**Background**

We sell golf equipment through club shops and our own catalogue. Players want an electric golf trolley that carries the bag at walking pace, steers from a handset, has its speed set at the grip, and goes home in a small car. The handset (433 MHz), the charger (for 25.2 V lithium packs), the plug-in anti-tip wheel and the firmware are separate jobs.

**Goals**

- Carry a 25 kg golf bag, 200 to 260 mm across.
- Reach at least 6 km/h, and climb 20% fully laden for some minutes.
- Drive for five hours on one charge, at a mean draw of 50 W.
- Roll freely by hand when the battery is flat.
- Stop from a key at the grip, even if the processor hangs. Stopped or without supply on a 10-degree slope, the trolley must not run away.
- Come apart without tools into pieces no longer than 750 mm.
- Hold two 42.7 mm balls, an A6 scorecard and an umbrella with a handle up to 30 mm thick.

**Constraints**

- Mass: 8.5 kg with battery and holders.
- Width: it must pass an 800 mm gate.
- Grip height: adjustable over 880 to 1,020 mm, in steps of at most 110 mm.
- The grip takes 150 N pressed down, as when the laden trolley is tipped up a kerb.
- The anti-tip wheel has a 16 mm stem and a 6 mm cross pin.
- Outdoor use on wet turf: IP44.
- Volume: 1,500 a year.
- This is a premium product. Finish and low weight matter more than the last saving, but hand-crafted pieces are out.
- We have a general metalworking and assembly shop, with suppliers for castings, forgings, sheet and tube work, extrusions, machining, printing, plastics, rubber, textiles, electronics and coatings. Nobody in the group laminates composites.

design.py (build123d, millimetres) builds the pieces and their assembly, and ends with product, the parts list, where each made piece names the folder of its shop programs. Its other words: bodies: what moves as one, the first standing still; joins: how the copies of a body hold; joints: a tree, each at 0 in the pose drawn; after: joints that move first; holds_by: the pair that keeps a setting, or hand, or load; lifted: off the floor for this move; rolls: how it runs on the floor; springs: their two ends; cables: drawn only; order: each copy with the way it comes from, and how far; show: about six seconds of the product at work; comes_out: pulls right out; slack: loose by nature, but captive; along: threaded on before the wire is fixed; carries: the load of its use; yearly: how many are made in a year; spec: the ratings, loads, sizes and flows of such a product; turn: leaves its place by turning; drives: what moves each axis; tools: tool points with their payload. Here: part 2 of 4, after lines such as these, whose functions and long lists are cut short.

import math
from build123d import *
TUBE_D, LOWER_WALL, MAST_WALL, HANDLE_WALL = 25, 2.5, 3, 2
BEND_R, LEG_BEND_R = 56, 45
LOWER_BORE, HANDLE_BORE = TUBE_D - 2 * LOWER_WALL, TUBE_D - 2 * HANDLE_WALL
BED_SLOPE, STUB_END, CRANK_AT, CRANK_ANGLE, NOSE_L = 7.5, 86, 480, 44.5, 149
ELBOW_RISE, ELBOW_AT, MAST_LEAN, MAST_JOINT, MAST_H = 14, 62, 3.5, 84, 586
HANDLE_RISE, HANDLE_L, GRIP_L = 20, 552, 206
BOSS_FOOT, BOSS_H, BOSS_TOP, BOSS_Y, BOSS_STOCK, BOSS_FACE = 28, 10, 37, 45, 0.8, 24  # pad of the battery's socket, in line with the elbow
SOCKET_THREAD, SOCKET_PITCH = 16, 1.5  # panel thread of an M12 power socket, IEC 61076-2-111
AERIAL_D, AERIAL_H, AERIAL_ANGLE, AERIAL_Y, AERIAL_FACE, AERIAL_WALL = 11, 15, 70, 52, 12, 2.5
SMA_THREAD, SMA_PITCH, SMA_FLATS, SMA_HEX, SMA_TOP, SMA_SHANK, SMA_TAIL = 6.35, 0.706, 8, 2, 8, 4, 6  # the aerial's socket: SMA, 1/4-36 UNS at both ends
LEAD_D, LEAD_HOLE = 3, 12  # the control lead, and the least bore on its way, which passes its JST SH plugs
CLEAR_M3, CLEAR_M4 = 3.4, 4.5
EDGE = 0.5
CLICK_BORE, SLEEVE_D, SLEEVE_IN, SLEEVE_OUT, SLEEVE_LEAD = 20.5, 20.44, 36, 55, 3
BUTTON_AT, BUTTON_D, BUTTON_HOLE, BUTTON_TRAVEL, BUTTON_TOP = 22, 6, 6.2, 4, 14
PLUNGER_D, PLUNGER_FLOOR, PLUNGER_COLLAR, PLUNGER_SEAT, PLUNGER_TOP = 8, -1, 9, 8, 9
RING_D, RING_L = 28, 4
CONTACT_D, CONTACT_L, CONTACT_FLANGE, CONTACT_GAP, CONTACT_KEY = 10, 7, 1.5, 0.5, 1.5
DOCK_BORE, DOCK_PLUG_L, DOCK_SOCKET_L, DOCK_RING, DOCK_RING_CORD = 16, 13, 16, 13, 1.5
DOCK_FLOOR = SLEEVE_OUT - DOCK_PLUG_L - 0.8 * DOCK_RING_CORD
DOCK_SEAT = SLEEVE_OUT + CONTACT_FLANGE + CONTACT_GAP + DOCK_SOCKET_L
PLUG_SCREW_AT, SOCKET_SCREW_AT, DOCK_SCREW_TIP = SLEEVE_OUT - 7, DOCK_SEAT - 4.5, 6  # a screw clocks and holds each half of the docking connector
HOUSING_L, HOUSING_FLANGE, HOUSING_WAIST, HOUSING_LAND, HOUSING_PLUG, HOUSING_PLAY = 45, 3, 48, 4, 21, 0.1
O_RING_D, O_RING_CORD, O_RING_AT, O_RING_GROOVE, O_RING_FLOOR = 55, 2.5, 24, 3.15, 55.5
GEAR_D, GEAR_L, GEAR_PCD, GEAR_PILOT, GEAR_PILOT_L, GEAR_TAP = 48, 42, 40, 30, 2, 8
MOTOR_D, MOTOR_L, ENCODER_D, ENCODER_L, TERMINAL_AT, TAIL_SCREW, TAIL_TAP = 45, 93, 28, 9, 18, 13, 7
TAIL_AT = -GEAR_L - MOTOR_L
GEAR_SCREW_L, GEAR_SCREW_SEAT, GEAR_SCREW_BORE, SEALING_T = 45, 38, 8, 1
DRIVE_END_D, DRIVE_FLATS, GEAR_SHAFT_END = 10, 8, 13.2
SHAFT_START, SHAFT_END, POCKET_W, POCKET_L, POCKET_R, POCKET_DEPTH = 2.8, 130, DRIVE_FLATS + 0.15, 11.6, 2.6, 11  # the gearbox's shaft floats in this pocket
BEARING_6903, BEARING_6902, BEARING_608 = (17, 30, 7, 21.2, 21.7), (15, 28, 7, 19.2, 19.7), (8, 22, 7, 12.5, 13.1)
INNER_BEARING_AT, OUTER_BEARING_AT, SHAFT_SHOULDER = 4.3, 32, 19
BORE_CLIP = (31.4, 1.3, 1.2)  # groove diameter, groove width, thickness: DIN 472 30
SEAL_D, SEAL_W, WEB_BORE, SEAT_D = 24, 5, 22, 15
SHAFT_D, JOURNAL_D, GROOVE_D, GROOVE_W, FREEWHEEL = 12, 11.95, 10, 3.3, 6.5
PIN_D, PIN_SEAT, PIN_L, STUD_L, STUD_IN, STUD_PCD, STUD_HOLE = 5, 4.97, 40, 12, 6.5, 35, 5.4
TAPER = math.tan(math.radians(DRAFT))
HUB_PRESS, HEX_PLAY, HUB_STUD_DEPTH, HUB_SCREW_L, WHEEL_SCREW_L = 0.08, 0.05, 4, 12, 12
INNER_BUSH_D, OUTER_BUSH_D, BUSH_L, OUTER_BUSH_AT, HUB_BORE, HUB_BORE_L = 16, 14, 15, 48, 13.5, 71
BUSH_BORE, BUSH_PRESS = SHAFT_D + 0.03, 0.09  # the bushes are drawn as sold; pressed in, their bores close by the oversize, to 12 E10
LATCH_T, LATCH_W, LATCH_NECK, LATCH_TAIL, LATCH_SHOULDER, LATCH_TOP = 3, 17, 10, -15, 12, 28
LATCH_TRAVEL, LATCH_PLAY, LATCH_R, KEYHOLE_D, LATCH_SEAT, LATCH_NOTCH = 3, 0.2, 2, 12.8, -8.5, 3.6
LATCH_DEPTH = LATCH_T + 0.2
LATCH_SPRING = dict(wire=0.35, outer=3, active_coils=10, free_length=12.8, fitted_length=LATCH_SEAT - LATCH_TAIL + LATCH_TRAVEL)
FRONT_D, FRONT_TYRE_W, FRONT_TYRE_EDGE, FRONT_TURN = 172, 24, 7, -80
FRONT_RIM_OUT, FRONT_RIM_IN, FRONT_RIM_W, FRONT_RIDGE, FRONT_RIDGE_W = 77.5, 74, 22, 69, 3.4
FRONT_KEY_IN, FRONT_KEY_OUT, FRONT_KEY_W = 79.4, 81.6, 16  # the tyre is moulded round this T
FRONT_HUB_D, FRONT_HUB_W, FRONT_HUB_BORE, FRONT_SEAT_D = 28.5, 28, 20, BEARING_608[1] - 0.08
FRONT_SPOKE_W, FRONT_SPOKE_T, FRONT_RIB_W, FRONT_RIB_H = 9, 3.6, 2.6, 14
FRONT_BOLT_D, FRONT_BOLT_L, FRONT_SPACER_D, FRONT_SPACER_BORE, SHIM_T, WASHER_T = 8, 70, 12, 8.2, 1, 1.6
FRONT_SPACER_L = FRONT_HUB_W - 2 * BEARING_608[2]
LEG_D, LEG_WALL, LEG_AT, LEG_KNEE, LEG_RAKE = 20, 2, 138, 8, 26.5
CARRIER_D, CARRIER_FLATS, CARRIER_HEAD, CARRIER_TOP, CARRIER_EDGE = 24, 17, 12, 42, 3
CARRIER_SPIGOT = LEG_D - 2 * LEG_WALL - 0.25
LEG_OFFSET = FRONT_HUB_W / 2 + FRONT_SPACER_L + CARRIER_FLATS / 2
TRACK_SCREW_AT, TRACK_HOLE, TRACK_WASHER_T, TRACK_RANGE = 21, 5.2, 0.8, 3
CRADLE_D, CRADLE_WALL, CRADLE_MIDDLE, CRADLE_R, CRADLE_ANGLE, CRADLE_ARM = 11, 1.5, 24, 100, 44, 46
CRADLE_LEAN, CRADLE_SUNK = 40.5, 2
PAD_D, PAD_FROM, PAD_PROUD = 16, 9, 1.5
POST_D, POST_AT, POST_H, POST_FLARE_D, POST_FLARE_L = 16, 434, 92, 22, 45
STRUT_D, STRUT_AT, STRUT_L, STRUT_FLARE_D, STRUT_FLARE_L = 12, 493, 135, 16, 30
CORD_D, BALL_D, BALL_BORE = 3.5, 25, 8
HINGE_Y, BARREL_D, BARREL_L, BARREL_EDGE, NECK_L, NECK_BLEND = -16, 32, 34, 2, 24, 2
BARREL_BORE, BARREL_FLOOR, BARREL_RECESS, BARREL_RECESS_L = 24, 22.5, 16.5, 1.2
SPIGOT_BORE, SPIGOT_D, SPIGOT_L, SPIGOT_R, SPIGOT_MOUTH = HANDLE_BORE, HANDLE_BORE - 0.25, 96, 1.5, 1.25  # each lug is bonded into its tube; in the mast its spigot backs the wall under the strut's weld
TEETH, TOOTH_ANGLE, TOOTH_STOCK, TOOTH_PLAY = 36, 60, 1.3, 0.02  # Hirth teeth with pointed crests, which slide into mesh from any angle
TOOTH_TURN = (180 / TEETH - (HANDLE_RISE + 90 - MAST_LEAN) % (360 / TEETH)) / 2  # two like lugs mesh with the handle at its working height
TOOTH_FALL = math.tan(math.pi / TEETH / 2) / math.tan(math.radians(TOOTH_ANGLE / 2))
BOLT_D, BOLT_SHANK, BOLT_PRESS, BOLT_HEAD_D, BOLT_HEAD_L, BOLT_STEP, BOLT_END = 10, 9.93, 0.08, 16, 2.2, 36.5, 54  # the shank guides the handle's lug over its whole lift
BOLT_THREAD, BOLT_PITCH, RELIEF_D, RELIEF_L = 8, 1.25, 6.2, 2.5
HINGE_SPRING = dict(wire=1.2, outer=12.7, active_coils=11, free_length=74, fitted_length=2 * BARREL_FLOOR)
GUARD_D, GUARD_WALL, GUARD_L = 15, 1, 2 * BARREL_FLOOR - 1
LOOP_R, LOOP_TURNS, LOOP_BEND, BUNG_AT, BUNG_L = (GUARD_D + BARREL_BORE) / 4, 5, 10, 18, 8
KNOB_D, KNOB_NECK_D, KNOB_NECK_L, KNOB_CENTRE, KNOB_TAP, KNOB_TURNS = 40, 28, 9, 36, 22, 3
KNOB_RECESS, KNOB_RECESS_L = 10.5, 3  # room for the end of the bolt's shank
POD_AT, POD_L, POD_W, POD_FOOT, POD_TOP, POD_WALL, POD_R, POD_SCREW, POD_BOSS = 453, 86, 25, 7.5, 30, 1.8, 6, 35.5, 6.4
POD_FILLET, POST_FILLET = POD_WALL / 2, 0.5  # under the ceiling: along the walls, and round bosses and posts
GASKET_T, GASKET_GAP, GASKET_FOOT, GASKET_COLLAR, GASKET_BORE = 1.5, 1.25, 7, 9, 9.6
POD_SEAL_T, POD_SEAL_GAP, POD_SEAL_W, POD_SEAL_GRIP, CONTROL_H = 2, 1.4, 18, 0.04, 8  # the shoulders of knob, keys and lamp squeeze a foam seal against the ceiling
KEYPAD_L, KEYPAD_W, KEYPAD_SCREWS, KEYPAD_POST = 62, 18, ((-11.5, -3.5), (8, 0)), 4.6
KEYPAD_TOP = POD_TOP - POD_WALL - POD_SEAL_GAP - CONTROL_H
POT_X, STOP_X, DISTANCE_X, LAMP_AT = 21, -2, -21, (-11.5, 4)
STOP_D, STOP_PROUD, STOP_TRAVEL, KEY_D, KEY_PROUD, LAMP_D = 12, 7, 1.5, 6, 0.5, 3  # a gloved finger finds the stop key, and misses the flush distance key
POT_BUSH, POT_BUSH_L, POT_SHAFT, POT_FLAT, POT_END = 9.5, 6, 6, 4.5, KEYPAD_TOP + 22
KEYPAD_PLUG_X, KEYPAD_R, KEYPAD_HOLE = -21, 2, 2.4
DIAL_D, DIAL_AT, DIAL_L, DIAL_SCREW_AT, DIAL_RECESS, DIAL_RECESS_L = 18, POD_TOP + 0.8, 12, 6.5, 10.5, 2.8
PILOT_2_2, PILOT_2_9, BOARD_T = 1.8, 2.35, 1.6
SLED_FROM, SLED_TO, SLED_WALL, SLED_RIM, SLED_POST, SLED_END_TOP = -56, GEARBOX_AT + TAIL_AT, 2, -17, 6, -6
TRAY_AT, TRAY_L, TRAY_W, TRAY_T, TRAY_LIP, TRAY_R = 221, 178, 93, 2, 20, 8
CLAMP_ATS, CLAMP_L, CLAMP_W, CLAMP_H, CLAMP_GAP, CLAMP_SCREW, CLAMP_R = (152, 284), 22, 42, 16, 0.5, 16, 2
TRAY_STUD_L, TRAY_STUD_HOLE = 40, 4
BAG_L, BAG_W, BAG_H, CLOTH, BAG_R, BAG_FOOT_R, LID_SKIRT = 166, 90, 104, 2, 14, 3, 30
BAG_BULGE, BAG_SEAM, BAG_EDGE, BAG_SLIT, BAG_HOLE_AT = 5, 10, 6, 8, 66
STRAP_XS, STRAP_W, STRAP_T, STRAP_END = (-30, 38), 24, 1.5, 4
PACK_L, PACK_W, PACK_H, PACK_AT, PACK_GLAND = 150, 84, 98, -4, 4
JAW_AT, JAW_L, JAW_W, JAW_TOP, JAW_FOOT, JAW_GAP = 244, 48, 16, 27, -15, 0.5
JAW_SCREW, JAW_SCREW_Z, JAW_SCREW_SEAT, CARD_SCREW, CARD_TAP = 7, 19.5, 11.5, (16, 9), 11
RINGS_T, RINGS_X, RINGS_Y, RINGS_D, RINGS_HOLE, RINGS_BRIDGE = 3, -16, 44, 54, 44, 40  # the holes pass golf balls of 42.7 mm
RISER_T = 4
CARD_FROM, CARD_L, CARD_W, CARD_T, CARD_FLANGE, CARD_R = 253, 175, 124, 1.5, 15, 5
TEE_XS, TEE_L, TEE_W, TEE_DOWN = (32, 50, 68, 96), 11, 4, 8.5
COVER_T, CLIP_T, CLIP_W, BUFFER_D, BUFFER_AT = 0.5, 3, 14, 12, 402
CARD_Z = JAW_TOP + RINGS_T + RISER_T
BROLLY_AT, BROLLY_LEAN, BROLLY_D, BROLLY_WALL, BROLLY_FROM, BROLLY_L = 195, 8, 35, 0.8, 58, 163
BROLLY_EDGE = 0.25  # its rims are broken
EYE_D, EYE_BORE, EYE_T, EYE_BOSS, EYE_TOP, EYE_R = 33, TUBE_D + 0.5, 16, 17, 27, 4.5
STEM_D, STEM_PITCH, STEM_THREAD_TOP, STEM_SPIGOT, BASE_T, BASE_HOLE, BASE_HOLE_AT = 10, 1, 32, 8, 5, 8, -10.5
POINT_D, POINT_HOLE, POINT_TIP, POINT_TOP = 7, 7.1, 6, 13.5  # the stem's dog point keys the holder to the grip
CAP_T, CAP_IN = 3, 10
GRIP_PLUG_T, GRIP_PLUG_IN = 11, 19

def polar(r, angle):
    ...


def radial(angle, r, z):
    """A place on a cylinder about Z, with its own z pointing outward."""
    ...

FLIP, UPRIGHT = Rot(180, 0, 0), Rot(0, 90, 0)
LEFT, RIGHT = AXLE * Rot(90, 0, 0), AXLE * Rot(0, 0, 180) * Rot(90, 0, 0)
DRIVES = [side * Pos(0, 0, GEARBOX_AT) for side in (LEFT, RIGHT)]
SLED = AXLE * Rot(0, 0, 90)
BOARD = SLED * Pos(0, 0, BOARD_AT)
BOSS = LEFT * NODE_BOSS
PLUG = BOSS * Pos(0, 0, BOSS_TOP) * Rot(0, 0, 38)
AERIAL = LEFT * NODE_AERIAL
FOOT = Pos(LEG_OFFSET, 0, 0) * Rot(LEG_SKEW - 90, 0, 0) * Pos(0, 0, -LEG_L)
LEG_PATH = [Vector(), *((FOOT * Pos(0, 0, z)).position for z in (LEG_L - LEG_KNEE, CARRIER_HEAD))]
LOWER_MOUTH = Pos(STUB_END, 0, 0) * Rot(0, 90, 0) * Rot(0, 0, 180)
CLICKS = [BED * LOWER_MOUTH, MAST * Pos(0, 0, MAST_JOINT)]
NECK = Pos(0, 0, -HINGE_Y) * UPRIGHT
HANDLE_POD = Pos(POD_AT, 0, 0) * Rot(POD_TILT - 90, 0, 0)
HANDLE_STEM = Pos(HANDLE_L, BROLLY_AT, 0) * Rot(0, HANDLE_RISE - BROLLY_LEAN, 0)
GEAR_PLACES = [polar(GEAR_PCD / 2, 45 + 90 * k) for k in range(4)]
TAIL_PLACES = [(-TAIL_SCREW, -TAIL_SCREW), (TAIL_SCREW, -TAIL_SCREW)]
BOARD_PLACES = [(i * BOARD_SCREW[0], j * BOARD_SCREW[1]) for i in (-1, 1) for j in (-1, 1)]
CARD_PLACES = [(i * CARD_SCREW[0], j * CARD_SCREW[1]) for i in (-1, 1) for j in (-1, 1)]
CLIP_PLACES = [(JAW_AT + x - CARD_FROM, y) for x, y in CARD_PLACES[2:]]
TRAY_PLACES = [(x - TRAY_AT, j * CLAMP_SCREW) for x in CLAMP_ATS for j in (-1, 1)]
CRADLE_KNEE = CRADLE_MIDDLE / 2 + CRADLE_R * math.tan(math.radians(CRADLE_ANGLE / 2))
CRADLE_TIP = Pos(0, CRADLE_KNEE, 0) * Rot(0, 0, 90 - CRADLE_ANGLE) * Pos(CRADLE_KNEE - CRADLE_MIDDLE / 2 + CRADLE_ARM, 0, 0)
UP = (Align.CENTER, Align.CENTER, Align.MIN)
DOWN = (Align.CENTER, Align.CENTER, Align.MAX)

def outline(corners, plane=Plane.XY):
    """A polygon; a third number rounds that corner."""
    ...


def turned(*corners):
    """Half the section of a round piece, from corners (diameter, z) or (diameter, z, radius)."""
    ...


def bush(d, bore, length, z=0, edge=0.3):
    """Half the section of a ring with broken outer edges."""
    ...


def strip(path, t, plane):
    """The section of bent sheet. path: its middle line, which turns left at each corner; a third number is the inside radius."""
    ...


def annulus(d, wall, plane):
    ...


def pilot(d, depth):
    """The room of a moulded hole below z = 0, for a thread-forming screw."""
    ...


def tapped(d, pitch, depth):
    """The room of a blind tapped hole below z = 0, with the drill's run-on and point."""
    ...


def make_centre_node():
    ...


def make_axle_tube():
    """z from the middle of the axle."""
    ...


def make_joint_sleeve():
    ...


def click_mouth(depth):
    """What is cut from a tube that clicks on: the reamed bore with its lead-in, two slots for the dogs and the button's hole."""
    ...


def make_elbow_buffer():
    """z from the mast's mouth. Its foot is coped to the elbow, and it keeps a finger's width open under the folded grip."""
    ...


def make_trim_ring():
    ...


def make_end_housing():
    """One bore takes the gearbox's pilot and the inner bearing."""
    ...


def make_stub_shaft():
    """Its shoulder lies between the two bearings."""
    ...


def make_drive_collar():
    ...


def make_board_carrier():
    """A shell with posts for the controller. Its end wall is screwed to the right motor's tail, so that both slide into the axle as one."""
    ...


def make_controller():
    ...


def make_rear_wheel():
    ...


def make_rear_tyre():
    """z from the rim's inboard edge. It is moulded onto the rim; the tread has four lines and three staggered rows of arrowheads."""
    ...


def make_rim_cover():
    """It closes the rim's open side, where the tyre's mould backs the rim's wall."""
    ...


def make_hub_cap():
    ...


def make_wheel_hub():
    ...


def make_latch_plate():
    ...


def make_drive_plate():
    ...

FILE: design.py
def coil(spring):
    with BuildPart() as part:
        extrude(annulus(spring["outer"], spring["wire"], Plane.XY), spring["fitted_length"])
    return part.part


def make_latch_spring():
    return coil(LATCH_SPRING)


# ---------------------------------------------------------------- lower tube and front wheel
def make_lower_tube():
    with BuildPart() as part:
        with BuildLine(Plane.XZ) as path:
            x, z = polar(NOSE_L, CRANK_ANGLE)
            FilletPolyline((STUB_END, 0), (CRANK_AT, 0), (CRANK_AT + x, z), radius=BEND_R)
        sweep(annulus(TUBE_D, LOWER_WALL, Plane.YZ.offset(STUB_END)), path.line)
        add(LOWER_MOUTH * click_mouth(SLEEVE_OUT + SLEEVE_LEAD), mode=Mode.SUBTRACT)
    return part.part


def make_front_leg():
    with BuildPart() as part:
        with BuildLine() as path:
            FilletPolyline(*LEG_PATH, radius=LEG_BEND_R)
        sweep(annulus(LEG_D, LEG_WALL, Plane(LEG_PATH[0], z_dir=LEG_PATH[1])), path.line)
        Cylinder(TUBE_D / 2, 2 * TUBE_D, rotation=(0, 0, 180), mode=Mode.SUBTRACT)
        with Locations(FOOT * radial(90, 0, TRACK_SCREW_AT)):
            Hole(TRACK_HOLE / 2, LEG_D)
    return part.part


def make_axle_carrier():
    with BuildPart() as part:
        revolve(turned((0, -CARRIER_HEAD), (CARRIER_D, -CARRIER_HEAD, CARRIER_EDGE), (CARRIER_D, CARRIER_HEAD - 1), (CARRIER_D - 2, CARRIER_HEAD),
                       (CARRIER_SPIGOT, CARRIER_HEAD), (CARRIER_SPIGOT, CARRIER_TOP - 1), (CARRIER_SPIGOT - 2, CARRIER_TOP), (0, CARRIER_TOP)), Axis.Z)
        Box(CARRIER_FLATS, 2 * CARRIER_D, 3 * CARRIER_TOP, mode=Mode.INTERSECT)
        with Locations(radial(0, 0, 0)):
            Hole(FRONT_SPACER_BORE / 2)
        with Locations(radial(90, 0, TRACK_SCREW_AT)):
            Hole(4 / 2)
    return part.part


def make_front_spacer():
    with BuildPart() as part:
        revolve(bush(FRONT_SPACER_D, FRONT_SPACER_BORE, FRONT_SPACER_L), Axis.Z)
    return part.part


def mirrored(corners):
    return corners + [(r, -z, *rest) for r, z, *rest in corners[::-1] if z]


def front_rim_outside():
    """The corners (r, z) of the rim's outer side, from its edge to its middle: a T that the tyre hooks under."""
    lean, web, head = FRONT_RIM_W * TAPER, FRONT_RIDGE_W / 2, FRONT_KEY_W / 2
    return [(FRONT_RIM_OUT - lean, FRONT_RIM_W / 2), (FRONT_RIM_OUT, web), (FRONT_KEY_IN, web), (FRONT_KEY_IN + lean, head), (FRONT_KEY_OUT - lean, head), (FRONT_KEY_OUT, 0)]


def make_front_wheel():
    lean, hub, seat, reach = FRONT_RIM_W * TAPER, FRONT_HUB_W / 2, FRONT_SPACER_L / 2, FRONT_RIM_IN + 1
    with BuildPart() as part:
        revolve(outline(mirrored([(FRONT_RIDGE, 0), (FRONT_RIDGE + 0.3, FRONT_RIDGE_W / 2 - 0.6), (FRONT_RIM_IN, FRONT_RIDGE_W / 2, 1), (FRONT_RIM_IN + lean, FRONT_RIM_W / 2 - 0.8), (FRONT_RIM_IN + lean + 0.8, FRONT_RIM_W / 2),
                                  *front_rim_outside()]), Plane.XZ), Axis.Z)
        revolve(turned(*mirrored([(0, hub), (FRONT_HUB_D - 4 * hub * TAPER, hub, 1), (FRONT_HUB_D, 0)])), Axis.Z)
        for width, height in ((FRONT_SPOKE_W, FRONT_SPOKE_T), (FRONT_RIB_W, FRONT_RIB_H)):
            with BuildSketch():
                with PolarLocations((reach + FRONT_HUB_BORE / 2) / 2, 3):
                    Rectangle(reach - FRONT_HUB_BORE / 2, width)
            extrude(amount=height / 2, taper=2, both=True)
        revolve(turned(*mirrored([(0, hub), (BEARING_608[1] + 2 * EDGE, hub), (FRONT_SEAT_D, hub - EDGE), (FRONT_SEAT_D, seat), (FRONT_HUB_BORE + 0.2, seat), (FRONT_HUB_BORE, 0)])), Axis.Z, mode=Mode.SUBTRACT)
    return part.part


def make_front_tyre():
    """Hard and slick, so that it skids sideways when the rear wheels steer. It is moulded onto the rim."""
    seat, half = front_rim_outside(), FRONT_TYRE_W / 2
    with BuildPart() as part:
        revolve(outline(mirrored([*seat[::-1], (seat[0][0] + 0.1, half), (FRONT_D / 2 - 0.3, half, FRONT_TYRE_EDGE), (FRONT_D / 2, 0)]), Plane.XZ), Axis.Z)
    return part.part


def make_cradle():
    x, y, _ = CRADLE_TIP.position
    with BuildPart() as part:
        with BuildLine() as path:
            FilletPolyline((x, -y), (0, -CRADLE_KNEE), (0, CRADLE_KNEE), (x, y), radius=CRADLE_R)
        sweep(annulus(CRADLE_D, CRADLE_WALL, Plane((x, -y, 0), z_dir=(-x, y - CRADLE_KNEE, 0))), path.line)
    return part.part


def cradle_stem(blank, length, slant):
    """A turned blank, coped to a frame tube that leans from X by slant, and notched for its cradle."""
    with BuildPart() as part:
        add(blank)
        Cylinder(TUBE_D / 2, 4 * TUBE_D, rotation=(0, 90 + slant, 90), mode=Mode.SUBTRACT)
        with Locations((0, 0, length)):
            Cylinder(CRADLE_D / 2, 2 * TUBE_D, rotation=(90, 0, 0), mode=Mode.SUBTRACT)
    return part.part


def post_blank():
    foot, top = TUBE_D / 3, POST_H - CRADLE_SUNK
    return round_part((0, foot), (POST_D, foot), (POST_D, top - POST_FLARE_L, 100), (POST_FLARE_D, top - 2), (POST_FLARE_D, top, 1), (0, top))


def strut_blank():
    foot, flare, top = TUBE_D / 3, TUBE_D + 5, STRUT_L - CRADLE_SUNK
    return round_part((0, foot), (STRUT_FLARE_D, foot), (STRUT_FLARE_D, flare), (STRUT_D, flare + STRUT_FLARE_L, 100), (STRUT_D, top), (0, top))


def make_cradle_post():
    return cradle_stem(post_blank(), POST_H, 0)


def make_cradle_strut():
    return cradle_stem(strut_blank(), STRUT_L, CRADLE_LEAN - 90)


# ---------------------------------------------------------------- mast, hinge and handle
def spigot_seat():
    """What is cut from a tube that begins at z = 0 and takes a hinge lug."""
    return round_part((0, 0), (SPIGOT_BORE + 2 * SPIGOT_MOUTH, 0), (SPIGOT_BORE, SPIGOT_MOUTH), (SPIGOT_BORE, SPIGOT_L + 1), (0, SPIGOT_L + 1 + 0.3 * SPIGOT_BORE))


MAST_L = MAST_H - MAST_JOINT - NECK_L


def make_mast():
    """z from its mouth. The docking socket sits on the end of the reamed bore."""
    with BuildPart() as part:
        extrude(annulus(TUBE_D, MAST_WALL, Plane.XY), MAST_L)
        add(click_mouth(DOCK_SEAT), mode=Mode.SUBTRACT)
        add(Pos(0, 0, MAST_L) * FLIP * spigot_seat(), mode=Mode.SUBTRACT)
        with Locations(radial(90, TUBE_D / 2, SOCKET_SCREW_AT)):
            Hole(3.1 / 2, TUBE_D / 4)
    return part.part


HANDLE_HOLES = [
    *[(HANDLE_POD * Pos(x, 0, TUBE_D / 2), d) for x, d in ((-POD_SCREW, PILOT_2_9), (KEYPAD_PLUG_X, LEAD_HOLE), (POD_SCREW, PILOT_2_9))],
    (HANDLE_STEM * Pos(0, 0, TUBE_D / 2), POINT_HOLE),
]


def make_handle():
    with BuildPart() as part:
        with BuildLine() as path:
            FilletPolyline((NECK_L, 0), (HANDLE_L, 0), (HANDLE_L, GRIP_L), radius=BEND_R)
        sweep(annulus(TUBE_D, HANDLE_WALL, Plane.YZ.offset(NECK_L)), path.line)
        chamfer(part.faces().sort_by(Axis.X)[0].inner_wires()[0].edges(), SPIGOT_MOUTH)
        for place, d in HANDLE_HOLES:
            with Locations(place):
                Cylinder(d / 2, TUBE_D / 2, mode=Mode.SUBTRACT)
    return part.part


def make_grip_plug():
    """The umbrella stem's dog point bears on the floor of its blind hole."""
    spigot = HANDLE_BORE - 0.3
    with BuildPart() as part:
        revolve(turned((0, -GRIP_PLUG_IN), (spigot - 2 * EDGE, -GRIP_PLUG_IN), (spigot, EDGE - GRIP_PLUG_IN), (spigot, 0), (TUBE_D, 0), (TUBE_D, GRIP_PLUG_T, 2), (0, GRIP_PLUG_T)), Axis.Z)
        with Locations(radial(0, POINT_TIP, BROLLY_AT - GRIP_L)):
            Cylinder(POINT_HOLE / 2, TUBE_D, align=UP, mode=Mode.SUBTRACT)
    return part.part


def tooth_root(r):
    """Face teeth grow with the radius: the height of a gap's root there. The crests lie as far below z = 0."""
    return r * TOOTH_FALL + TOOTH_PLAY


def lug_spigot():
    """Neck and spigot as they are turned, z from the barrel's axis."""
    end = NECK_L + SPIGOT_L
    return round_part((0, 0), (TUBE_D, 0), (TUBE_D, NECK_L), (SPIGOT_D, NECK_L, SPIGOT_R), (SPIGOT_D, end - 1), (SPIGOT_D - 2, end), (0, end))


def blended(barrel, neck):
    """A barrel about Z with a neck along X, and the blend between them."""
    with BuildPart() as part:
        add(barrel, rotation=(0, 0, 180))
        add(NECK * neck)
        side = part.faces().filter_by(GeomType.CYLINDER).filter_by(lambda face: face.inner_wires())[0]
        fillet(side.inner_wires()[0].edges(), NECK_BLEND)
    return part.part


def make_hinge_lug():
    """Barrel, teeth, neck and spigot are one forging."""
    spread, top = math.tan(math.radians(TOOTH_ANGLE / 2)), TOOTH_STOCK + 0.1
    with BuildPart() as gap:
        loft([outline([(0, tooth_root(r)), *[(k * (tooth_root(r) + top) * spread, -top) for k in (-1, 1)]], Plane.YZ.offset(r)) for r in (BARREL_BORE / 2 - 0.5, BARREL_D / 2 + 0.5)])
    with BuildPart() as part:
        add(blended(round_part((0, -TOOTH_STOCK), (BARREL_D, -TOOTH_STOCK), (BARREL_D, BARREL_L, BARREL_EDGE), (0, BARREL_L)), lug_spigot()))
        recess = BARREL_L - BARREL_RECESS_L
        revolve(turned((0, -top), (BARREL_BORE, -top), (BARREL_BORE, BARREL_FLOOR), (BOLT_D + 2 * EDGE, BARREL_FLOOR), (BOLT_D, BARREL_FLOOR + EDGE), (BOLT_D, recess - EDGE),
                       (BOLT_D + 2 * EDGE, recess), (BARREL_RECESS, recess), (BARREL_RECESS, BARREL_L), (0, BARREL_L)), Axis.Z, mode=Mode.SUBTRACT)
        with Locations(NECK * Pos(0, 0, BARREL_BORE / 3)):
            Cylinder(LEAD_HOLE / 2, NECK_L + SPIGOT_L, align=UP, mode=Mode.SUBTRACT)
        with PolarLocations(0, TEETH, TOOTH_TURN):
            add(gap.part, mode=Mode.SUBTRACT)
    return part.part


def make_spring_guard():
    with BuildPart() as part:
        extrude(annulus(GUARD_D, GUARD_WALL, Plane.XY), GUARD_L)
    return part.part


def make_hinge_bolt():
    under, seat = BARREL_RECESS_L - BARREL_L, BOLT_D + BOLT_PRESS
    with BuildPart() as part:
        revolve(turned((0, under - BOLT_HEAD_L), (BOLT_HEAD_D, under - BOLT_HEAD_L, 1), (BOLT_HEAD_D, under), (seat, under), (seat, -BARREL_FLOOR - 1), (BOLT_SHANK, -BARREL_FLOOR),
                       (BOLT_SHANK, BOLT_STEP - EDGE), (BOLT_SHANK - 2 * EDGE, BOLT_STEP), (RELIEF_D, BOLT_STEP), (RELIEF_D, BOLT_STEP + RELIEF_L), (BOLT_THREAD, BOLT_STEP + RELIEF_L),
                       (BOLT_THREAD, BOLT_END - 1), (BOLT_THREAD - 2, BOLT_END), (0, BOLT_END)), Axis.Z)
    return part.part


def make_hinge_spring():
    return coil(HINGE_SPRING)


def make_hinge_knob():
    r, neck = KNOB_D / 2, Vector(KNOB_NECK_D / 2, KNOB_NECK_L - KNOB_CENTRE)
    x, z = polar(r, math.degrees(math.atan2(neck.Y, neck.X) + math.acos(r / neck.length)))
    with BuildPart() as part:
        with BuildSketch(Plane.XZ):
            with BuildLine():
                Polyline((0, KNOB_CENTRE + r), (0, 0), (neck.X - EDGE, 0), (neck.X, EDGE), (neck.X, KNOB_NECK_L), (x, KNOB_CENTRE + z))
                ThreePointArc((x, KNOB_CENTRE + z), (r, KNOB_CENTRE), (0, KNOB_CENTRE + r))
            make_face()
        revolve(axis=Axis.Z)
        with Locations(FLIP):
            add(tapped(BOLT_THREAD, BOLT_PITCH, KNOB_TAP), mode=Mode.SUBTRACT)
        Cylinder(KNOB_RECESS / 2, KNOB_RECESS_L, align=UP, mode=Mode.SUBTRACT)
    return part.part


POD_HOLES = [((POT_X, 0), POT_BUSH), ((STOP_X, 0), KEY_D), ((DISTANCE_X, 0), KEY_D), (LAMP_AT, LAMP_D)]


def make_control_pod():
    """Its rim and its two bosses squeeze the gasket on the handle."""
    ceiling = POD_TOP - POD_WALL
    with BuildPart() as part:
        with BuildSketch():
            RectangleRounded(POD_L, POD_W, POD_R)
        extrude(amount=POD_TOP, taper=1.5)
        fillet(part.faces().sort_by(Axis.Z)[-1].edges(), 2)
        with BuildSketch():
            RectangleRounded(POD_L - 2 * POD_WALL, POD_W - 2 * POD_WALL, POD_R - POD_WALL)
        extrude(amount=ceiling, taper=1.5, mode=Mode.SUBTRACT)
        with Locations(*[(k * POD_SCREW, 0, ceiling) for k in (-1, 1)]):
            Cone(POD_BOSS / 2 - 0.3, POD_BOSS / 2, ceiling, align=DOWN)
        Cylinder(TUBE_D / 2 + GASKET_GAP, 2 * POD_L, rotation=(0, 90, 0), mode=Mode.SUBTRACT)
        split(bisect_by=Plane.XY.offset(POD_FOOT))
        with Locations(*[(x, y, KEYPAD_TOP) for x, y in KEYPAD_SCREWS]):
            Cone(KEYPAD_POST / 2, KEYPAD_POST / 2 + 0.2, ceiling - KEYPAD_TOP, align=UP)
        underside = lambda: part.faces().filter_by(Plane.XY).sort_by(Axis.Z)[-2]
        fillet(underside().outer_wire().edges(), POD_FILLET)
        fillet([edge for wire in underside().inner_wires() for edge in wire.edges()], POST_FILLET)
        with Locations(*[(x, y, KEYPAD_TOP) for x, y in KEYPAD_SCREWS]):
            add(pilot(PILOT_2_2, ceiling - KEYPAD_TOP), rotation=(180, 0, 0), mode=Mode.SUBTRACT)
        with Locations(*[(k * POD_SCREW, 0, POD_TOP) for k in (-1, 1)]):
            Cone(CLEAR_M3 / 2 + POD_TOP * TAPER - 0.1, CLEAR_M3 / 2 - 0.1, POD_TOP, align=DOWN, mode=Mode.SUBTRACT)
        for at, d in POD_HOLES:
            with Locations(at):
                Hole(d / 2 + 0.2)
    return part.part


def make_pod_gasket():
    """A rubber saddle, with a collar that lines the lead's hole in the handle."""
    with BuildPart() as part:
        with BuildSketch(Plane.XY.offset(GASKET_FOOT)):
            RectangleRounded(POD_L, POD_W, POD_R)
        extrude(amount=TUBE_D)
        Cylinder(TUBE_D / 2, 2 * POD_L, rotation=(0, 90, 0), mode=Mode.SUBTRACT)
        with Locations((KEYPAD_PLUG_X, 0, GASKET_COLLAR)):
            Cylinder(LEAD_HOLE / 2, TUBE_D, align=UP)
        Cylinder(TUBE_D / 2 + GASKET_T, 2 * POD_L, rotation=(0, 90, 0), mode=Mode.INTERSECT)
        for x, d in ((-POD_SCREW, 3), (KEYPAD_PLUG_X, GASKET_BORE), (POD_SCREW, 3)):
            with Locations((x, 0)):
                Hole(d / 2)
    return part.part


POD_SEAL_HOLES = [*[(at, round(d * (1 - POD_SEAL_GRIP), 1)) for at, d in POD_HOLES], *[(at, KEYPAD_POST + 0.4 + 2 * POST_FILLET) for at in KEYPAD_SCREWS]]


def make_pod_seal():
    with BuildPart() as part:
        with BuildSketch():
            RectangleRounded(KEYPAD_L, POD_SEAL_W, KEYPAD_R)
            for at, d in POD_SEAL_HOLES:
                with Locations(at):
                    Circle(d / 2, mode=Mode.SUBTRACT)
        extrude(amount=POD_SEAL_T)
    return part.part


def make_handle_board():
    with BuildPart() as part:
        with BuildSketch():
            RectangleRounded(KEYPAD_L, KEYPAD_W, KEYPAD_R)
            with Locations(*KEYPAD_SCREWS):
                Circle(KEYPAD_HOLE / 2, mode=Mode.SUBTRACT)
        extrude(amount=BOARD_T)
    return part.part


def make_speed_knob():
    deep = POT_END - DIAL_AT
    with BuildPart() as part:
        revolve(turned((DIAL_RECESS, 0), (DIAL_D - 2 * EDGE, 0), (DIAL_D, EDGE), (DIAL_D, DIAL_L, 2), (0, DIAL_L), (0, deep),
                       (POT_SHAFT + 0.1, deep), (POT_SHAFT + 0.1, DIAL_RECESS_L), (DIAL_RECESS, DIAL_RECESS_L)), Axis.Z)
        with Locations(radial(0, 0, DIAL_SCREW_AT)):
            Cylinder(3 / 2, DIAL_D, align=UP, mode=Mode.SUBTRACT)
    return part.part


# ---------------------------------------------------------------- battery tray and bag
TRAY_PATH = [(-TRAY_L / 2, TRAY_LIP), (-TRAY_L / 2, TRAY_T / 2, TRAY_T), (TRAY_L / 2, TRAY_T / 2, TRAY_T), (TRAY_L / 2, TRAY_LIP)]
BAG_SIDE, LID_SIDE, LID_TOP = (BAG_W - CLOTH) / 2, (BAG_W + CLOTH) / 2, BAG_H + CLOTH / 2
BAG_PATH = [(-BAG_SIDE, BAG_H - BAG_R), (-BAG_SIDE, CLOTH / 2, BAG_FOOT_R), (BAG_SIDE, CLOTH / 2, BAG_FOOT_R), (BAG_SIDE, BAG_H - BAG_R)]
LID_PATH = [(LID_SIDE, BAG_H - LID_SKIRT), (LID_SIDE, LID_TOP, BAG_R), (-LID_SIDE, LID_TOP, BAG_R), (-LID_SIDE, BAG_H - LID_SKIRT)]
STRAP_SIDE, STRAP_TOP, STRAP_UNDER = LID_SIDE + (CLOTH + STRAP_T) / 2, LID_TOP + (CLOTH + STRAP_T) / 2, -TRAY_T - STRAP_T / 2
STRAP_PATH = [(-STRAP_END, STRAP_TOP), (-STRAP_SIDE, STRAP_TOP, BAG_R + CLOTH), (-STRAP_SIDE, STRAP_UNDER, STRAP_T), (STRAP_SIDE, STRAP_UNDER, STRAP_T),
              (STRAP_SIDE, STRAP_TOP, BAG_R + CLOTH), (STRAP_END, STRAP_TOP)]


def make_battery_tray():
    with BuildPart() as part:
        extrude(strip(TRAY_PATH, TRAY_T, Plane.XZ), TRAY_W / 2, both=True)
        fillet(part.edges().filter_by(Axis.X).group_by(Axis.Z)[-1], TRAY_R)
        with Locations(*TRAY_PLACES):
            Hole(TRAY_STUD_HOLE / 2)
    return part.part


def make_tray_clamp():
    with BuildPart() as part:
        extrude(outline([(-CLAMP_W / 2, CLAMP_GAP, EDGE), (CLAMP_W / 2, CLAMP_GAP, EDGE), (CLAMP_W / 2, CLAMP_H, CLAMP_R), (-CLAMP_W / 2, CLAMP_H, CLAMP_R)], Plane.YZ), CLAMP_L / 2, both=True)
        Cylinder(TUBE_D / 2, CLAMP_L, rotation=(0, 90, 0), mode=Mode.SUBTRACT)
        with Locations((0, -CLAMP_SCREW), (0, CLAMP_SCREW)):
            Hole(CLEAR_M4 / 2)
    return part.part


def make_bag_body():
    with BuildPart() as part:
        extrude(strip(BAG_PATH, CLOTH, Plane.YZ), BAG_L / 2, both=True)
    return part.part


def make_bag_lid():
    with BuildPart() as part:
        extrude(strip(LID_PATH, CLOTH, Plane.YZ), BAG_L / 2, both=True)
    return part.part


def bag_corners(inset=0):
    half, foot, top = BAG_W / 2 - CLOTH - inset, BAG_EDGE + 1 - inset, BAG_R - CLOTH - inset
    return [(-half, CLOTH + inset, foot), (half, CLOTH + inset, foot), (half, BAG_H - inset, top), (-half, BAG_H - inset, top)]


def bag_bulge(inset):
    with BuildPart() as part:
        extrude(outline(bag_corners(inset)), BAG_SEAM + BAG_BULGE - inset, dir=(0, 0, 1))
        fillet(part.faces().sort_by(Axis.Z)[-1].edges(), BAG_EDGE - inset)
    return part.part


def make_bag_front():
    with BuildPart() as part:
        add(bag_bulge(0))
        add(bag_bulge(CLOTH), mode=Mode.SUBTRACT)
    return part.part


def bag_back_corners():
    """A slit from the top lets the battery come out with its lead."""
    half, floor = BAG_SLIT / 2, BAG_HOLE_AT - BAG_SLIT / 2
    *corners, last = bag_corners()
    return [*corners, (half, BAG_H, 2), (half, floor, 3), (-half, floor, 3), (-half, BAG_H, 2), last]


def make_bag_back():
    with BuildPart() as part:
        extrude(outline(bag_back_corners()), CLOTH, dir=(0, 0, 1))
    return part.part


def make_bag_strap():
    with BuildPart() as part:
        extrude(strip(STRAP_PATH, STRAP_T, Plane.YZ), STRAP_W / 2, both=True)
    return part.part


# ---------------------------------------------------------------- scorecard and umbrella holders
CARD_SIDE = (CARD_W - CARD_T) / 2
CARD_PATH = [(CARD_SIDE, -CARD_FLANGE), (CARD_SIDE, CARD_T / 2, CARD_T), (-CARD_SIDE, CARD_T / 2, CARD_T), (-CARD_SIDE, -CARD_FLANGE)]


def make_holder_jaw():
    """Two of these are tied at the top by the ball rings and the riser, and two cross screws draw them onto the handle."""
    with BuildPart() as part:
        extrude(outline([(JAW_GAP, JAW_FOOT, EDGE), (JAW_W, JAW_FOOT, 12), (JAW_W, JAW_TOP, EDGE), (JAW_GAP, JAW_TOP, EDGE)], Plane.YZ), JAW_L / 2, both=True)
        Cylinder(TUBE_D / 2, JAW_L, rotation=(0, 90, 0), mode=Mode.SUBTRACT)
        with Locations(Pos(JAW_SCREW, JAW_W, JAW_SCREW_Z) * Rot(-90, 0, 0)):
            CounterBoreHole(CLEAR_M4 / 2, GEAR_SCREW_BORE / 2, JAW_W - JAW_SCREW_SEAT)
        with Locations(Pos(-JAW_SCREW, JAW_W, JAW_SCREW_Z) * Rot(-90, 0, 0)):
            Hole(4 / 2)
        with Locations(*[(x, y, JAW_TOP) for x, y in CARD_PLACES if y > 0]):
            add(tapped(4, 0.7, CARD_TAP), mode=Mode.SUBTRACT)
    return part.part


def make_ball_rings():
    with BuildPart() as part:
        with BuildSketch():
            RectangleRounded(JAW_L, 2 * JAW_W, 2)
            with Locations((RINGS_X + 6, 0)):
                Rectangle(RINGS_BRIDGE - 12, 2 * RINGS_Y)
            with Locations((RINGS_X, -RINGS_Y), (RINGS_X, RINGS_Y)):
                Circle(RINGS_D / 2)
                Circle(RINGS_HOLE / 2, mode=Mode.SUBTRACT)
            with Locations(*CARD_PLACES):
                Circle(CLEAR_M4 / 2, mode=Mode.SUBTRACT)
        extrude(amount=RINGS_T)
    return part.part

def make_holder_riser():
    with BuildPart() as part:
        with BuildSketch():
            RectangleRounded(JAW_L, 2 * JAW_W, 2)
            with Locations(*CARD_PLACES):
                Circle(CLEAR_M4 / 2, mode=Mode.SUBTRACT)
        extrude(amount=RISER_T)
    return part.part


def make_scorecard_plate():
    with BuildPart() as part:
        extrude(strip(CARD_PATH, CARD_T, Plane.YZ), CARD_L, dir=(1, 0, 0))
        fillet(part.edges().filter_by(Axis.Y).group_by(Axis.Z)[0], CARD_R)
        with BuildSketch(Plane.XZ):
            with Locations(*[(x, -TEE_DOWN) for x in TEE_XS]):
                SlotOverall(TEE_L, TEE_W)
        extrude(amount=CARD_W, both=True, mode=Mode.SUBTRACT)
        with Locations(*CLIP_PLACES):
            Hole(CLEAR_M4 / 2)
    return part.part


def card_leaf(length, t):
    with BuildPart() as part:
        with BuildSketch():
            RectangleRounded(length, CARD_W - 4, 3, align=(Align.MIN, Align.CENTER))
            with Locations(*CLIP_PLACES):
                Circle(CLEAR_M4 / 2, mode=Mode.SUBTRACT)
        extrude(amount=t)
    return part.part


def make_scorecard_cover():
    return card_leaf(CARD_L, COVER_T)


def make_cover_bar():
    return card_leaf(CLIP_W, CLIP_T)


def make_umbrella_eye():
    with BuildPart() as part:
        with BuildSketch() as sketch:
            Circle(EYE_D / 2)
            with Locations((0, EYE_TOP / 2)):
                RectangleRounded(EYE_BOSS, EYE_TOP, 2)
            fillet(sketch.vertices().filter_by_position(Axis.Y, EYE_D / 4, EYE_D / 2), EYE_R)
            Circle(EYE_BORE / 2, mode=Mode.SUBTRACT)
        extrude(amount=EYE_T)
        with Locations(radial(90, 0, EYE_T / 2)):
            Cylinder(STEM_D / 2, EYE_TOP, align=UP, mode=Mode.SUBTRACT)
    return part.part


def make_umbrella_stem():
    """Its dog point passes through the grip's wall, bears in the grip plug, and draws the eye tight."""
    with BuildPart() as part:
        revolve(turned((0, POINT_TIP), (POINT_D - 2 * EDGE, POINT_TIP), (POINT_D, POINT_TIP + EDGE), (POINT_D, POINT_TOP), (STEM_D - 2, POINT_TOP), (STEM_D, POINT_TOP + 1),
                       (STEM_D, BROLLY_FROM), (STEM_SPIGOT, BROLLY_FROM), (STEM_SPIGOT, BROLLY_FROM + BASE_T), (0, BROLLY_FROM + BASE_T)), Axis.Z)
    return part.part


def make_umbrella_base():
    with BuildPart() as part:
        with BuildSketch():
            Circle(BROLLY_D / 2 - BROLLY_WALL - 0.1)
            Circle(STEM_SPIGOT / 2 + 0.1, mode=Mode.SUBTRACT)
            with Locations((BASE_HOLE_AT, 0)):
                Circle(BASE_HOLE / 2, mode=Mode.SUBTRACT)
        extrude(amount=BASE_T)
    return part.part


def make_umbrella_tube():
    with BuildPart() as part:
        extrude(annulus(BROLLY_D, BROLLY_WALL, Plane.XY), BROLLY_L)
        chamfer(part.edges().filter_by(GeomType.CIRCLE), BROLLY_EDGE)
    return part.part


# ---------------------------------------------------------------- bought parts
def round_part(*corners):
    with BuildPart() as part:
        revolve(turned(*corners), Axis.Z)
    return part.part


def ring(d, bore, length):
    return round_part((bore, 0), (d, 0), (d, length), (bore, length))


def race(d, bore, width, r=0.3):
    return round_part((bore, 0, r), (d, 0, r), (d, width, r), (bore, width, r))


def screw(d, length, head, height, key, domed=False):
    with BuildPart() as part:
        crown = [(head, 0.15 * height), (0.85 * head, 0.55 * height), (0.5 * head, height)] if domed else [(head, height, 0.1 * d)]
        revolve(turned((0, -length), (0.8 * d, -length), (d, 0.1 * d - length), (d, 0), (head, 0), *crown, (0, height)), Axis.Z)
        with BuildSketch(Plane.XY.offset(height)):
            RegularPolygon(key / 2, 6, major_radius=False)
        extrude(amount=-0.55 * height, mode=Mode.SUBTRACT)
    return part.part


def tapping_screw(d, length, head, height):
    with BuildPart() as part:
        revolve(turned((0, -length), (0.2 * d, -length), (d, 0.8 * d - length), (d, 0), (head, 0), (head, height, 0.45 * height), (0, height)), Axis.Z)
        with Locations((0, 0, height)):
            Box(d, 0.2 * d, height, mode=Mode.SUBTRACT)
            Box(0.2 * d, d, height, mode=Mode.SUBTRACT)
    return part.part


def nut(d, flats, height, collar_d, top, domed=False):
    with BuildPart() as part:
        with BuildSketch():
            RegularPolygon(flats / 2, 6, major_radius=False)
        extrude(amount=height)
        revolve(turned((0, height), (collar_d, height), (collar_d, top, 0.49 * collar_d if domed else 0.5), (0, top)), Axis.Z)
        Hole(d / 2, 1.2 * d if domed else top)
    return part.part


def dowel(d, length):
    with BuildPart() as part:
        revolve(bush(d, 0, length, edge=EDGE), Axis.Z)
    return part.part


def circlip(d, bore, t):
    with BuildPart() as part:
        extrude(annulus(d, (d - bore) / 2, Plane.XY), t)
        Box(d, d / 6, 2 * t, align=(Align.MIN, Align.CENTER, Align.MIN), mode=Mode.SUBTRACT)
    return part.part


def make_gearmotor():
    """Planetary gearbox, brushed motor and encoder cover, behind the mounting face at z = 0."""
    tail = TAIL_AT
    with BuildPart() as part:
        revolve(turned((DRIVE_END_D + 0.1, -12.2), (DRIVE_END_D + 0.1, GEAR_PILOT_L), (GEAR_PILOT - 1, GEAR_PILOT_L), (GEAR_PILOT - 0.04, GEAR_PILOT_L - EDGE), (GEAR_PILOT - 0.04, 0),
                       (GEAR_D, 0), (GEAR_D, -10), (GEAR_D - 1, -10), (GEAR_D - 1, 6 - GEAR_L), (GEAR_D, 6 - GEAR_L), (GEAR_D, -GEAR_L), (MOTOR_D, -GEAR_L),
                       (MOTOR_D, tail, 2), (ENCODER_D, tail), (ENCODER_D, tail - ENCODER_L, 2), (0, tail - ENCODER_L), (0, -12.2)), Axis.Z)
        with Locations(*GEAR_PLACES):
            Hole(4 / 2, GEAR_TAP)
        with Locations(*[(x, y, tail) for x, y in TAIL_PLACES]):
            Cylinder(3 / 2, TAIL_TAP, align=UP, mode=Mode.SUBTRACT)
        with Locations(*[(*polar(TERMINAL_AT, angle), tail) for angle in (70, 110)]):
            Box(4.8, 0.8, 6, align=DOWN)
    return part.part


def make_gearmotor_shaft():
    with BuildPart() as part:
        revolve(bush(DRIVE_END_D, 0, GEAR_SHAFT_END + 12, -12, EDGE), Axis.Z)
        with Locations(*[radial(angle, DRIVE_FLATS / 2, SHAFT_START - 0.3 + GEAR_SHAFT_END / 2) for angle in (0, 180)]):
            Box(GEAR_SHAFT_END, SHAFT_D, SHAFT_D, align=UP, mode=Mode.SUBTRACT)
    return part.part


def make_battery_plug():
    """Angled M12 plug with a screw collar, on the socket's face at z = 13; its lead leaves along x."""
    with BuildPart() as part:
        revolve(turned((12, 5), (15.5, 5), (16, 5.5), (16, 15), (13, 15), (13, 31, 3), (0, 31), (0, 13), (12, 13)), Axis.Z)
        with Locations(radial(0, 0, 24)):
            Cylinder(6, 22, align=UP)
            Cone(5.9, 4, 40, align=UP)
    return part.part


def make_battery_socket():
    with BuildPart() as part:
        revolve(turned((0, -8), (SOCKET_THREAD, -8), (SOCKET_THREAD, 0), (12, 0), (12, 13), (0, 13)), Axis.Z)
        with BuildSketch():
            RegularPolygon(9.5, 6, major_radius=False)
        extrude(amount=4)
    return part.part


def make_aerial_socket():
    """Its hexagon seats on the node at z = 0; the radio's lead plugs into its tail."""
    with BuildPart() as part:
        revolve(turned((0, -SMA_TAIL), (2, -SMA_TAIL), (2, -SMA_SHANK), (SMA_THREAD, -SMA_SHANK), (SMA_THREAD, SMA_TOP), (0, SMA_TOP)), Axis.Z)
        with BuildSketch():
            RegularPolygon(SMA_FLATS / 2, 6, major_radius=False)
        extrude(amount=SMA_HEX)
    return part.part


def make_aerial():
    """It screws onto its socket, and stands wholly outside the metal; its skirt covers the hexagon."""
    skirt, recess = AERIAL_D - 1.6, SMA_HEX + EDGE
    return round_part((skirt, 0), (AERIAL_D, 0), (AERIAL_D - 1, AERIAL_H, 2), (0, AERIAL_H), (0, SMA_TOP), (SMA_THREAD, SMA_TOP), (SMA_THREAD, recess), (skirt, recess))


def make_battery():
    with BuildPart() as part:
        Box(PACK_L, PACK_W, PACK_H, align=UP)
        fillet(part.edges().filter_by(Axis.X), 10)
        fillet(part.faces().filter_by(Axis.X).edges(), 3)
        with Locations(radial(180, PACK_L / 2, BAG_HOLE_AT - CLOTH)):
            Cone(5, 3.5, PACK_GLAND, align=UP)
    return part.part


def make_buckle():
    with BuildPart() as part:
        with BuildSketch():
            RectangleRounded(STRAP_W + 8, 34, 4)
            with Locations((0, -8), (0, 8)):
                Rectangle(STRAP_W + 1, 5, mode=Mode.SUBTRACT)
        extrude(amount=4)
    return part.part


def make_cradle_sleeve():
    with BuildPart() as part:
        with BuildLine() as path:
            x, y = polar(CRADLE_R, 180 - PAD_FROM)
            start, along = Vector(CRADLE_R + x, CRADLE_MIDDLE / 2 + y), Vector(*polar(1, 90 - PAD_FROM))
            bend = JernArc(start, along, CRADLE_R, PAD_FROM - CRADLE_ANGLE)
            Line(bend @ 1, (CRADLE_TIP * Pos(PAD_PROUD, 0, 0)).position)
        sweep(annulus(PAD_D, (PAD_D - CRADLE_D) / 2, Plane(start, z_dir=along)), path.line)
    return part.part


def make_cord_ball():
    with BuildPart() as part:
        Sphere(BALL_D / 2)
        Cylinder(BALL_BORE / 2, BALL_D, align=UP, mode=Mode.SUBTRACT)
    return part.part


def make_mast_plug():
    """Keyed half of the docking connector, in the sleeve's tip at z = 0; the control lead plugs into its back."""
    nose = CONTACT_FLANGE + CONTACT_L
    with BuildPart() as part:
        revolve(turned((0, -DOCK_PLUG_L), (DOCK_BORE - 0.1, -DOCK_PLUG_L), (DOCK_BORE - 0.1, 0), (SLEEVE_D - 1.6, 0), (SLEEVE_D - 1.6, CONTACT_FLANGE), (CONTACT_D, CONTACT_FLANGE), (CONTACT_D, nose, 1), (0, nose)), Axis.Z)
        with Locations((CONTACT_D / 2, 0, CONTACT_FLANGE)):
            Box(CONTACT_KEY, CONTACT_KEY, CONTACT_L - 1.5, align=UP)
        with Locations(radial(90, DOCK_SCREW_TIP, PLUG_SCREW_AT - SLEEVE_OUT)):
            Cylinder(3.1 / 2, DOCK_BORE, align=UP, mode=Mode.SUBTRACT)
    return part.part


def make_mast_socket():
    """The other half, with its back at z = 0."""
    mouth, bore = -DOCK_SOCKET_L, CONTACT_D + 0.4
    with BuildPart() as part:
        revolve(turned((bore + 2, mouth), (CLICK_BORE - 0.1, mouth), (CLICK_BORE - 0.1, -1), (CLICK_BORE - 0.6, 0), (0, 0), (0, mouth + CONTACT_L), (bore, mouth + CONTACT_L), (bore, mouth + 1)), Axis.Z)
        with Locations((CONTACT_D / 2, 0, mouth)):
            Box(CONTACT_KEY + 0.4, CONTACT_KEY + 0.4, CONTACT_L, align=UP, mode=Mode.SUBTRACT)
        with Locations(radial(90, DOCK_SCREW_TIP - 1, SOCKET_SCREW_AT - DOCK_SEAT)):
            Cylinder(3 / 2, CLICK_BORE, align=UP, mode=Mode.SUBTRACT)
    return part.part


def make_potentiometer():
    with BuildPart() as part:
        Box(12.5, 12.5, CONTROL_H, align=UP)
        Cylinder(POT_BUSH / 2, CONTROL_H + POT_BUSH_L, align=UP)
        with Locations((0, 0, 2)):
            Cylinder(POT_SHAFT / 2 + 0.05, CONTROL_H + POT_BUSH_L, align=UP, mode=Mode.SUBTRACT)
    return part.part


def make_potentiometer_shaft():
    with BuildPart() as part:
        revolve(bush(POT_SHAFT, 0, POT_END - KEYPAD_TOP - 2, 2), Axis.Z)
        with Locations(radial(0, POT_FLAT - POT_SHAFT / 2, POT_END - KEYPAD_TOP)):
            Box(14, POT_SHAFT, POT_SHAFT, align=UP, mode=Mode.SUBTRACT)
    return part.part


def make_key(proud):
    """A sealed switch whose stem ends so far above the pod."""
    with BuildPart() as part:
        Box(10, 10, CONTROL_H, align=UP)
        revolve(turned((0, CONTROL_H), (KEY_D, CONTROL_H), (KEY_D, POD_TOP - KEYPAD_TOP + proud, 0.8), (0, POD_TOP - KEYPAD_TOP + proud)), Axis.Z)
    return part.part


BALL_PLACES = [Pos(-410, 24, 137) * Rot(0, -35, 0), Pos(-42, 16, 659), Pos(519, 167, 851)]
LATCH_SPRING_PLACE = Pos(0, LATCH_TAIL - LATCH_TRAVEL, LATCH_DEPTH / 2) * Rot(-90, 0, 0)
ACROSS_BAG = Rot(0, 90, 0) * Rot(0, 0, 90)

if __name__ == "__main__":
    axle_tube, sleeve, housing, shaft, collar = make_axle_tube(), make_joint_sleeve(), make_end_housing(), make_stub_shaft(), make_drive_collar()
    rear_wheel, rear_tyre, rim_cover, hub, hub_cap = make_rear_wheel(), make_rear_tyre(), make_rim_cover(), make_wheel_hub(), make_hub_cap()
    latch, latch_spring, drive_plate, front_spacer = make_latch_plate(), make_latch_spring(), make_drive_plate(), make_front_spacer()
    cradle, lug, clamp, strap, jaw = make_cradle(), make_hinge_lug(), make_tray_clamp(), make_bag_strap(), make_holder_jaw()
    gearmotor, gearmotor_shaft, cradle_sleeve, ball, buckle = make_gearmotor(), make_gearmotor_shaft(), make_cradle_sleeve(), make_cord_ball(), make_buckle()
    (outer_6903, inner_6903), (outer_6902, inner_6902), (outer_608, inner_608) = [
        (race(outside, outer, width), race(inner, bore, width)) for bore, outside, width, inner, outer in (BEARING_6903, BEARING_6902, BEARING_608)]
    bore_clip = circlip(BORE_CLIP[0], 26, BORE_CLIP[2])
    seal = round_part((SEAL_D + 0.1, 0), (SEAL_D + 0.1, SEAL_W), (SEAT_D + 1, SEAL_W), (SEAT_D - 0.4, 1.5), (SEAT_D + 2, 1), (SEAT_D + 3, SEAL_W - 1.2), (SEAL_D - 3, SEAL_W - 1.2), (SEAL_D - 3, 0))
    o_ring, dock_ring = Torus((O_RING_D + O_RING_CORD) / 2, O_RING_CORD / 2), Torus((DOCK_RING + DOCK_RING_CORD) / 2, DOCK_RING_CORD / 2)
    inner_bush, outer_bush = (ring(d + BUSH_PRESS, BUSH_BORE + BUSH_PRESS, BUSH_L) for d in (INNER_BUSH_D, OUTER_BUSH_D))
    stud, cross_pin, bonded_seal, wheel_washer = dowel(PIN_D, STUD_L), dowel(PIN_D, PIN_L), ring(7, 4.1, SEALING_T), ring(18, 6.4, WASHER_T)
    plunger = round_part((0, PLUNGER_FLOOR), (PLUNGER_D - 0.06, PLUNGER_FLOOR), (PLUNGER_D - 0.06, PLUNGER_SEAT), (PLUNGER_COLLAR, PLUNGER_SEAT), (PLUNGER_COLLAR, PLUNGER_TOP),
                         (BUTTON_D + 0.1, PLUNGER_TOP), (BUTTON_D + 0.1, 0), (0, 0))
    button = round_part((0, BUTTON_TRAVEL), (BUTTON_D, BUTTON_TRAVEL), (BUTTON_D, BUTTON_TOP, 1.5), (0, BUTTON_TOP))
    tube_cap = round_part((LOWER_BORE - 4, -CAP_IN), (LOWER_BORE - 1, -CAP_IN), (LOWER_BORE + 0.1, 1 - CAP_IN), (LOWER_BORE + 0.1, 0), (TUBE_D, 0), (TUBE_D, CAP_T, 2), (0, CAP_T), (0, 0), (LOWER_BORE - 4, 0))
    lamp = round_part((0, 0), (6, 0), (6, CONTROL_H), (LAMP_D, CONTROL_H), (LAMP_D, POD_TOP - KEYPAD_TOP + 1, 1.4), (0, POD_TOP - KEYPAD_TOP + 1))
    stop_cap = round_part((KEY_D, STOP_TRAVEL), (STOP_D, STOP_TRAVEL), (STOP_D, STOP_PROUD, 1.5), (0, STOP_PROUD), (0, STOP_PROUD - 2), (KEY_D, STOP_PROUD - 2))
    buffer = round_part((0, 0), (BUFFER_D, 0), (BUFFER_D - 2, TUBE_D / 2 - CARD_Z - 0.4, 1), (0, TUBE_D / 2 - CARD_Z - 0.4))
    tray_stud = round_part((0, 0), (4, 0), (4, TRAY_STUD_L - EDGE), (3.1, TRAY_STUD_L), (0, TRAY_STUD_L))
    bung = round_part((LEAD_D, 0), (LEAD_HOLE + 0.8, 0), (LEAD_HOLE + 0.8, BUNG_L - 2), (LEAD_HOLE - 0.4, BUNG_L), (LEAD_D, BUNG_L))
    set_screw, plug_screw = (round_part((0, 0), (3, 0), (3, 0.4 - length), (2.3, -length), (0, -length)) for length in (6, 4))
    button_m4x8, track_screw, gear_screw, jaw_screw = screw(4, 8, 7.6, 2.2, 2.5, True), screw(4, 10, 7, 4, 3), screw(4, GEAR_SCREW_L, 7, 4, 3), screw(4, 25, 7, 4, 3)
    hub_screw, riser_screw, bar_screw = screw(3, HUB_SCREW_L, 5.7, 1.65, 2, True), screw(4, 16, 7.6, 2.2, 2.5, True), screw(4, 20, 7.6, 2.2, 2.5, True)
    wheel_screw, carrier_screw, socket_screw = screw(6, WHEEL_SCREW_L, 10.5, 3.3, 4, True), screw(3, 8, 5.7, 1.65, 2, True), screw(3, 6, 5.7, 1.65, 2, True)
    tapping, small_tapping, lock_nut = tapping_screw(2.9, 9.5, 5.5, 2.4), tapping_screw(2.2, 6.5, 4.2, 1.8), nut(4, 7, 3.2, 6.6, 5)
    pod_screw, track_washer = tapping_screw(2.9, 22, 5.5, 2.4), ring(9, 4.3, TRACK_WASHER_T)
    nut_seat = LEG_OFFSET + CARRIER_FLATS / 2
    assembly = Compound(children=[
        LEFT * make_centre_node(),  # Centre node-1
        *[side * axle_tube for side in (LEFT, RIGHT)],  # Axle tube
        *[click * sleeve for click in CLICKS],  # Joint sleeve
        *[click * radial(0, 0, BUTTON_AT) * plunger for click in CLICKS],  # Spring plunger
        *[click * radial(0, 0, BUTTON_AT) * button for click in CLICKS],  # Plunger button
        CLICKS[0] * Pos(0, 0, -RING_L) * make_trim_ring(),  # Trim ring-1
        CLICKS[1] * make_elbow_buffer(),  # Elbow buffer-1
        CLICKS[1] * Pos(0, 0, SLEEVE_OUT) * make_mast_plug(),  # Mast plug-1
        CLICKS[1] * Pos(0, 0, (DOCK_FLOOR + SLEEVE_OUT - DOCK_PLUG_L) / 2) * dock_ring,  # Plug O-ring-1
        CLICKS[1] * radial(90, DOCK_SCREW_TIP + 4, PLUG_SCREW_AT) * plug_screw,  # Plug screw-1
        CLICKS[1] * Pos(0, 0, DOCK_SEAT) * make_mast_socket(),  # Mast socket-1
        CLICKS[1] * radial(90, TUBE_D / 2, SOCKET_SCREW_AT) * socket_screw,  # Socket screw-1
        BOSS * Pos(0, 0, BOSS_TOP) * make_battery_socket(),  # Battery socket-1
        PLUG * make_battery_plug(),  # Battery plug-1
        AERIAL * make_aerial_socket(),  # Aerial socket-1
        AERIAL * make_aerial(),  # Aerial-1
        SLED * make_board_carrier(),  # Board carrier-1
        BOARD * make_controller(),  # Controller-1
        *[BOARD * Pos(x, y, BOARD_T) * tapping for x, y in BOARD_PLACES],  # Board screw
        *[DRIVES[1] * Pos(x, y, TAIL_AT - SLED_WALL) * FLIP * carrier_screw for x, y in TAIL_PLACES],  # Carrier screw
        *[drive * housing for drive in DRIVES],  # End housing
        *[drive * Pos(0, 0, O_RING_AT + O_RING_GROOVE / 2) * o_ring for drive in DRIVES],  # O-ring
        *[drive * Pos(0, 0, HOUSING_L - SEAL_W) * seal for drive in DRIVES],  # Shaft seal
        *[drive * Pos(0, 0, OUTER_BEARING_AT) * outer_6902 for drive in DRIVES],  # Wheel bearing outer ring
        *[drive * Pos(0, 0, OUTER_BEARING_AT) * inner_6902 for drive in DRIVES],  # Wheel bearing inner ring
        *[drive * Pos(0, 0, INNER_BEARING_AT) * outer_6903 for drive in DRIVES],  # Shaft bearing outer ring
        *[drive * Pos(0, 0, INNER_BEARING_AT) * inner_6903 for drive in DRIVES],  # Shaft bearing inner ring
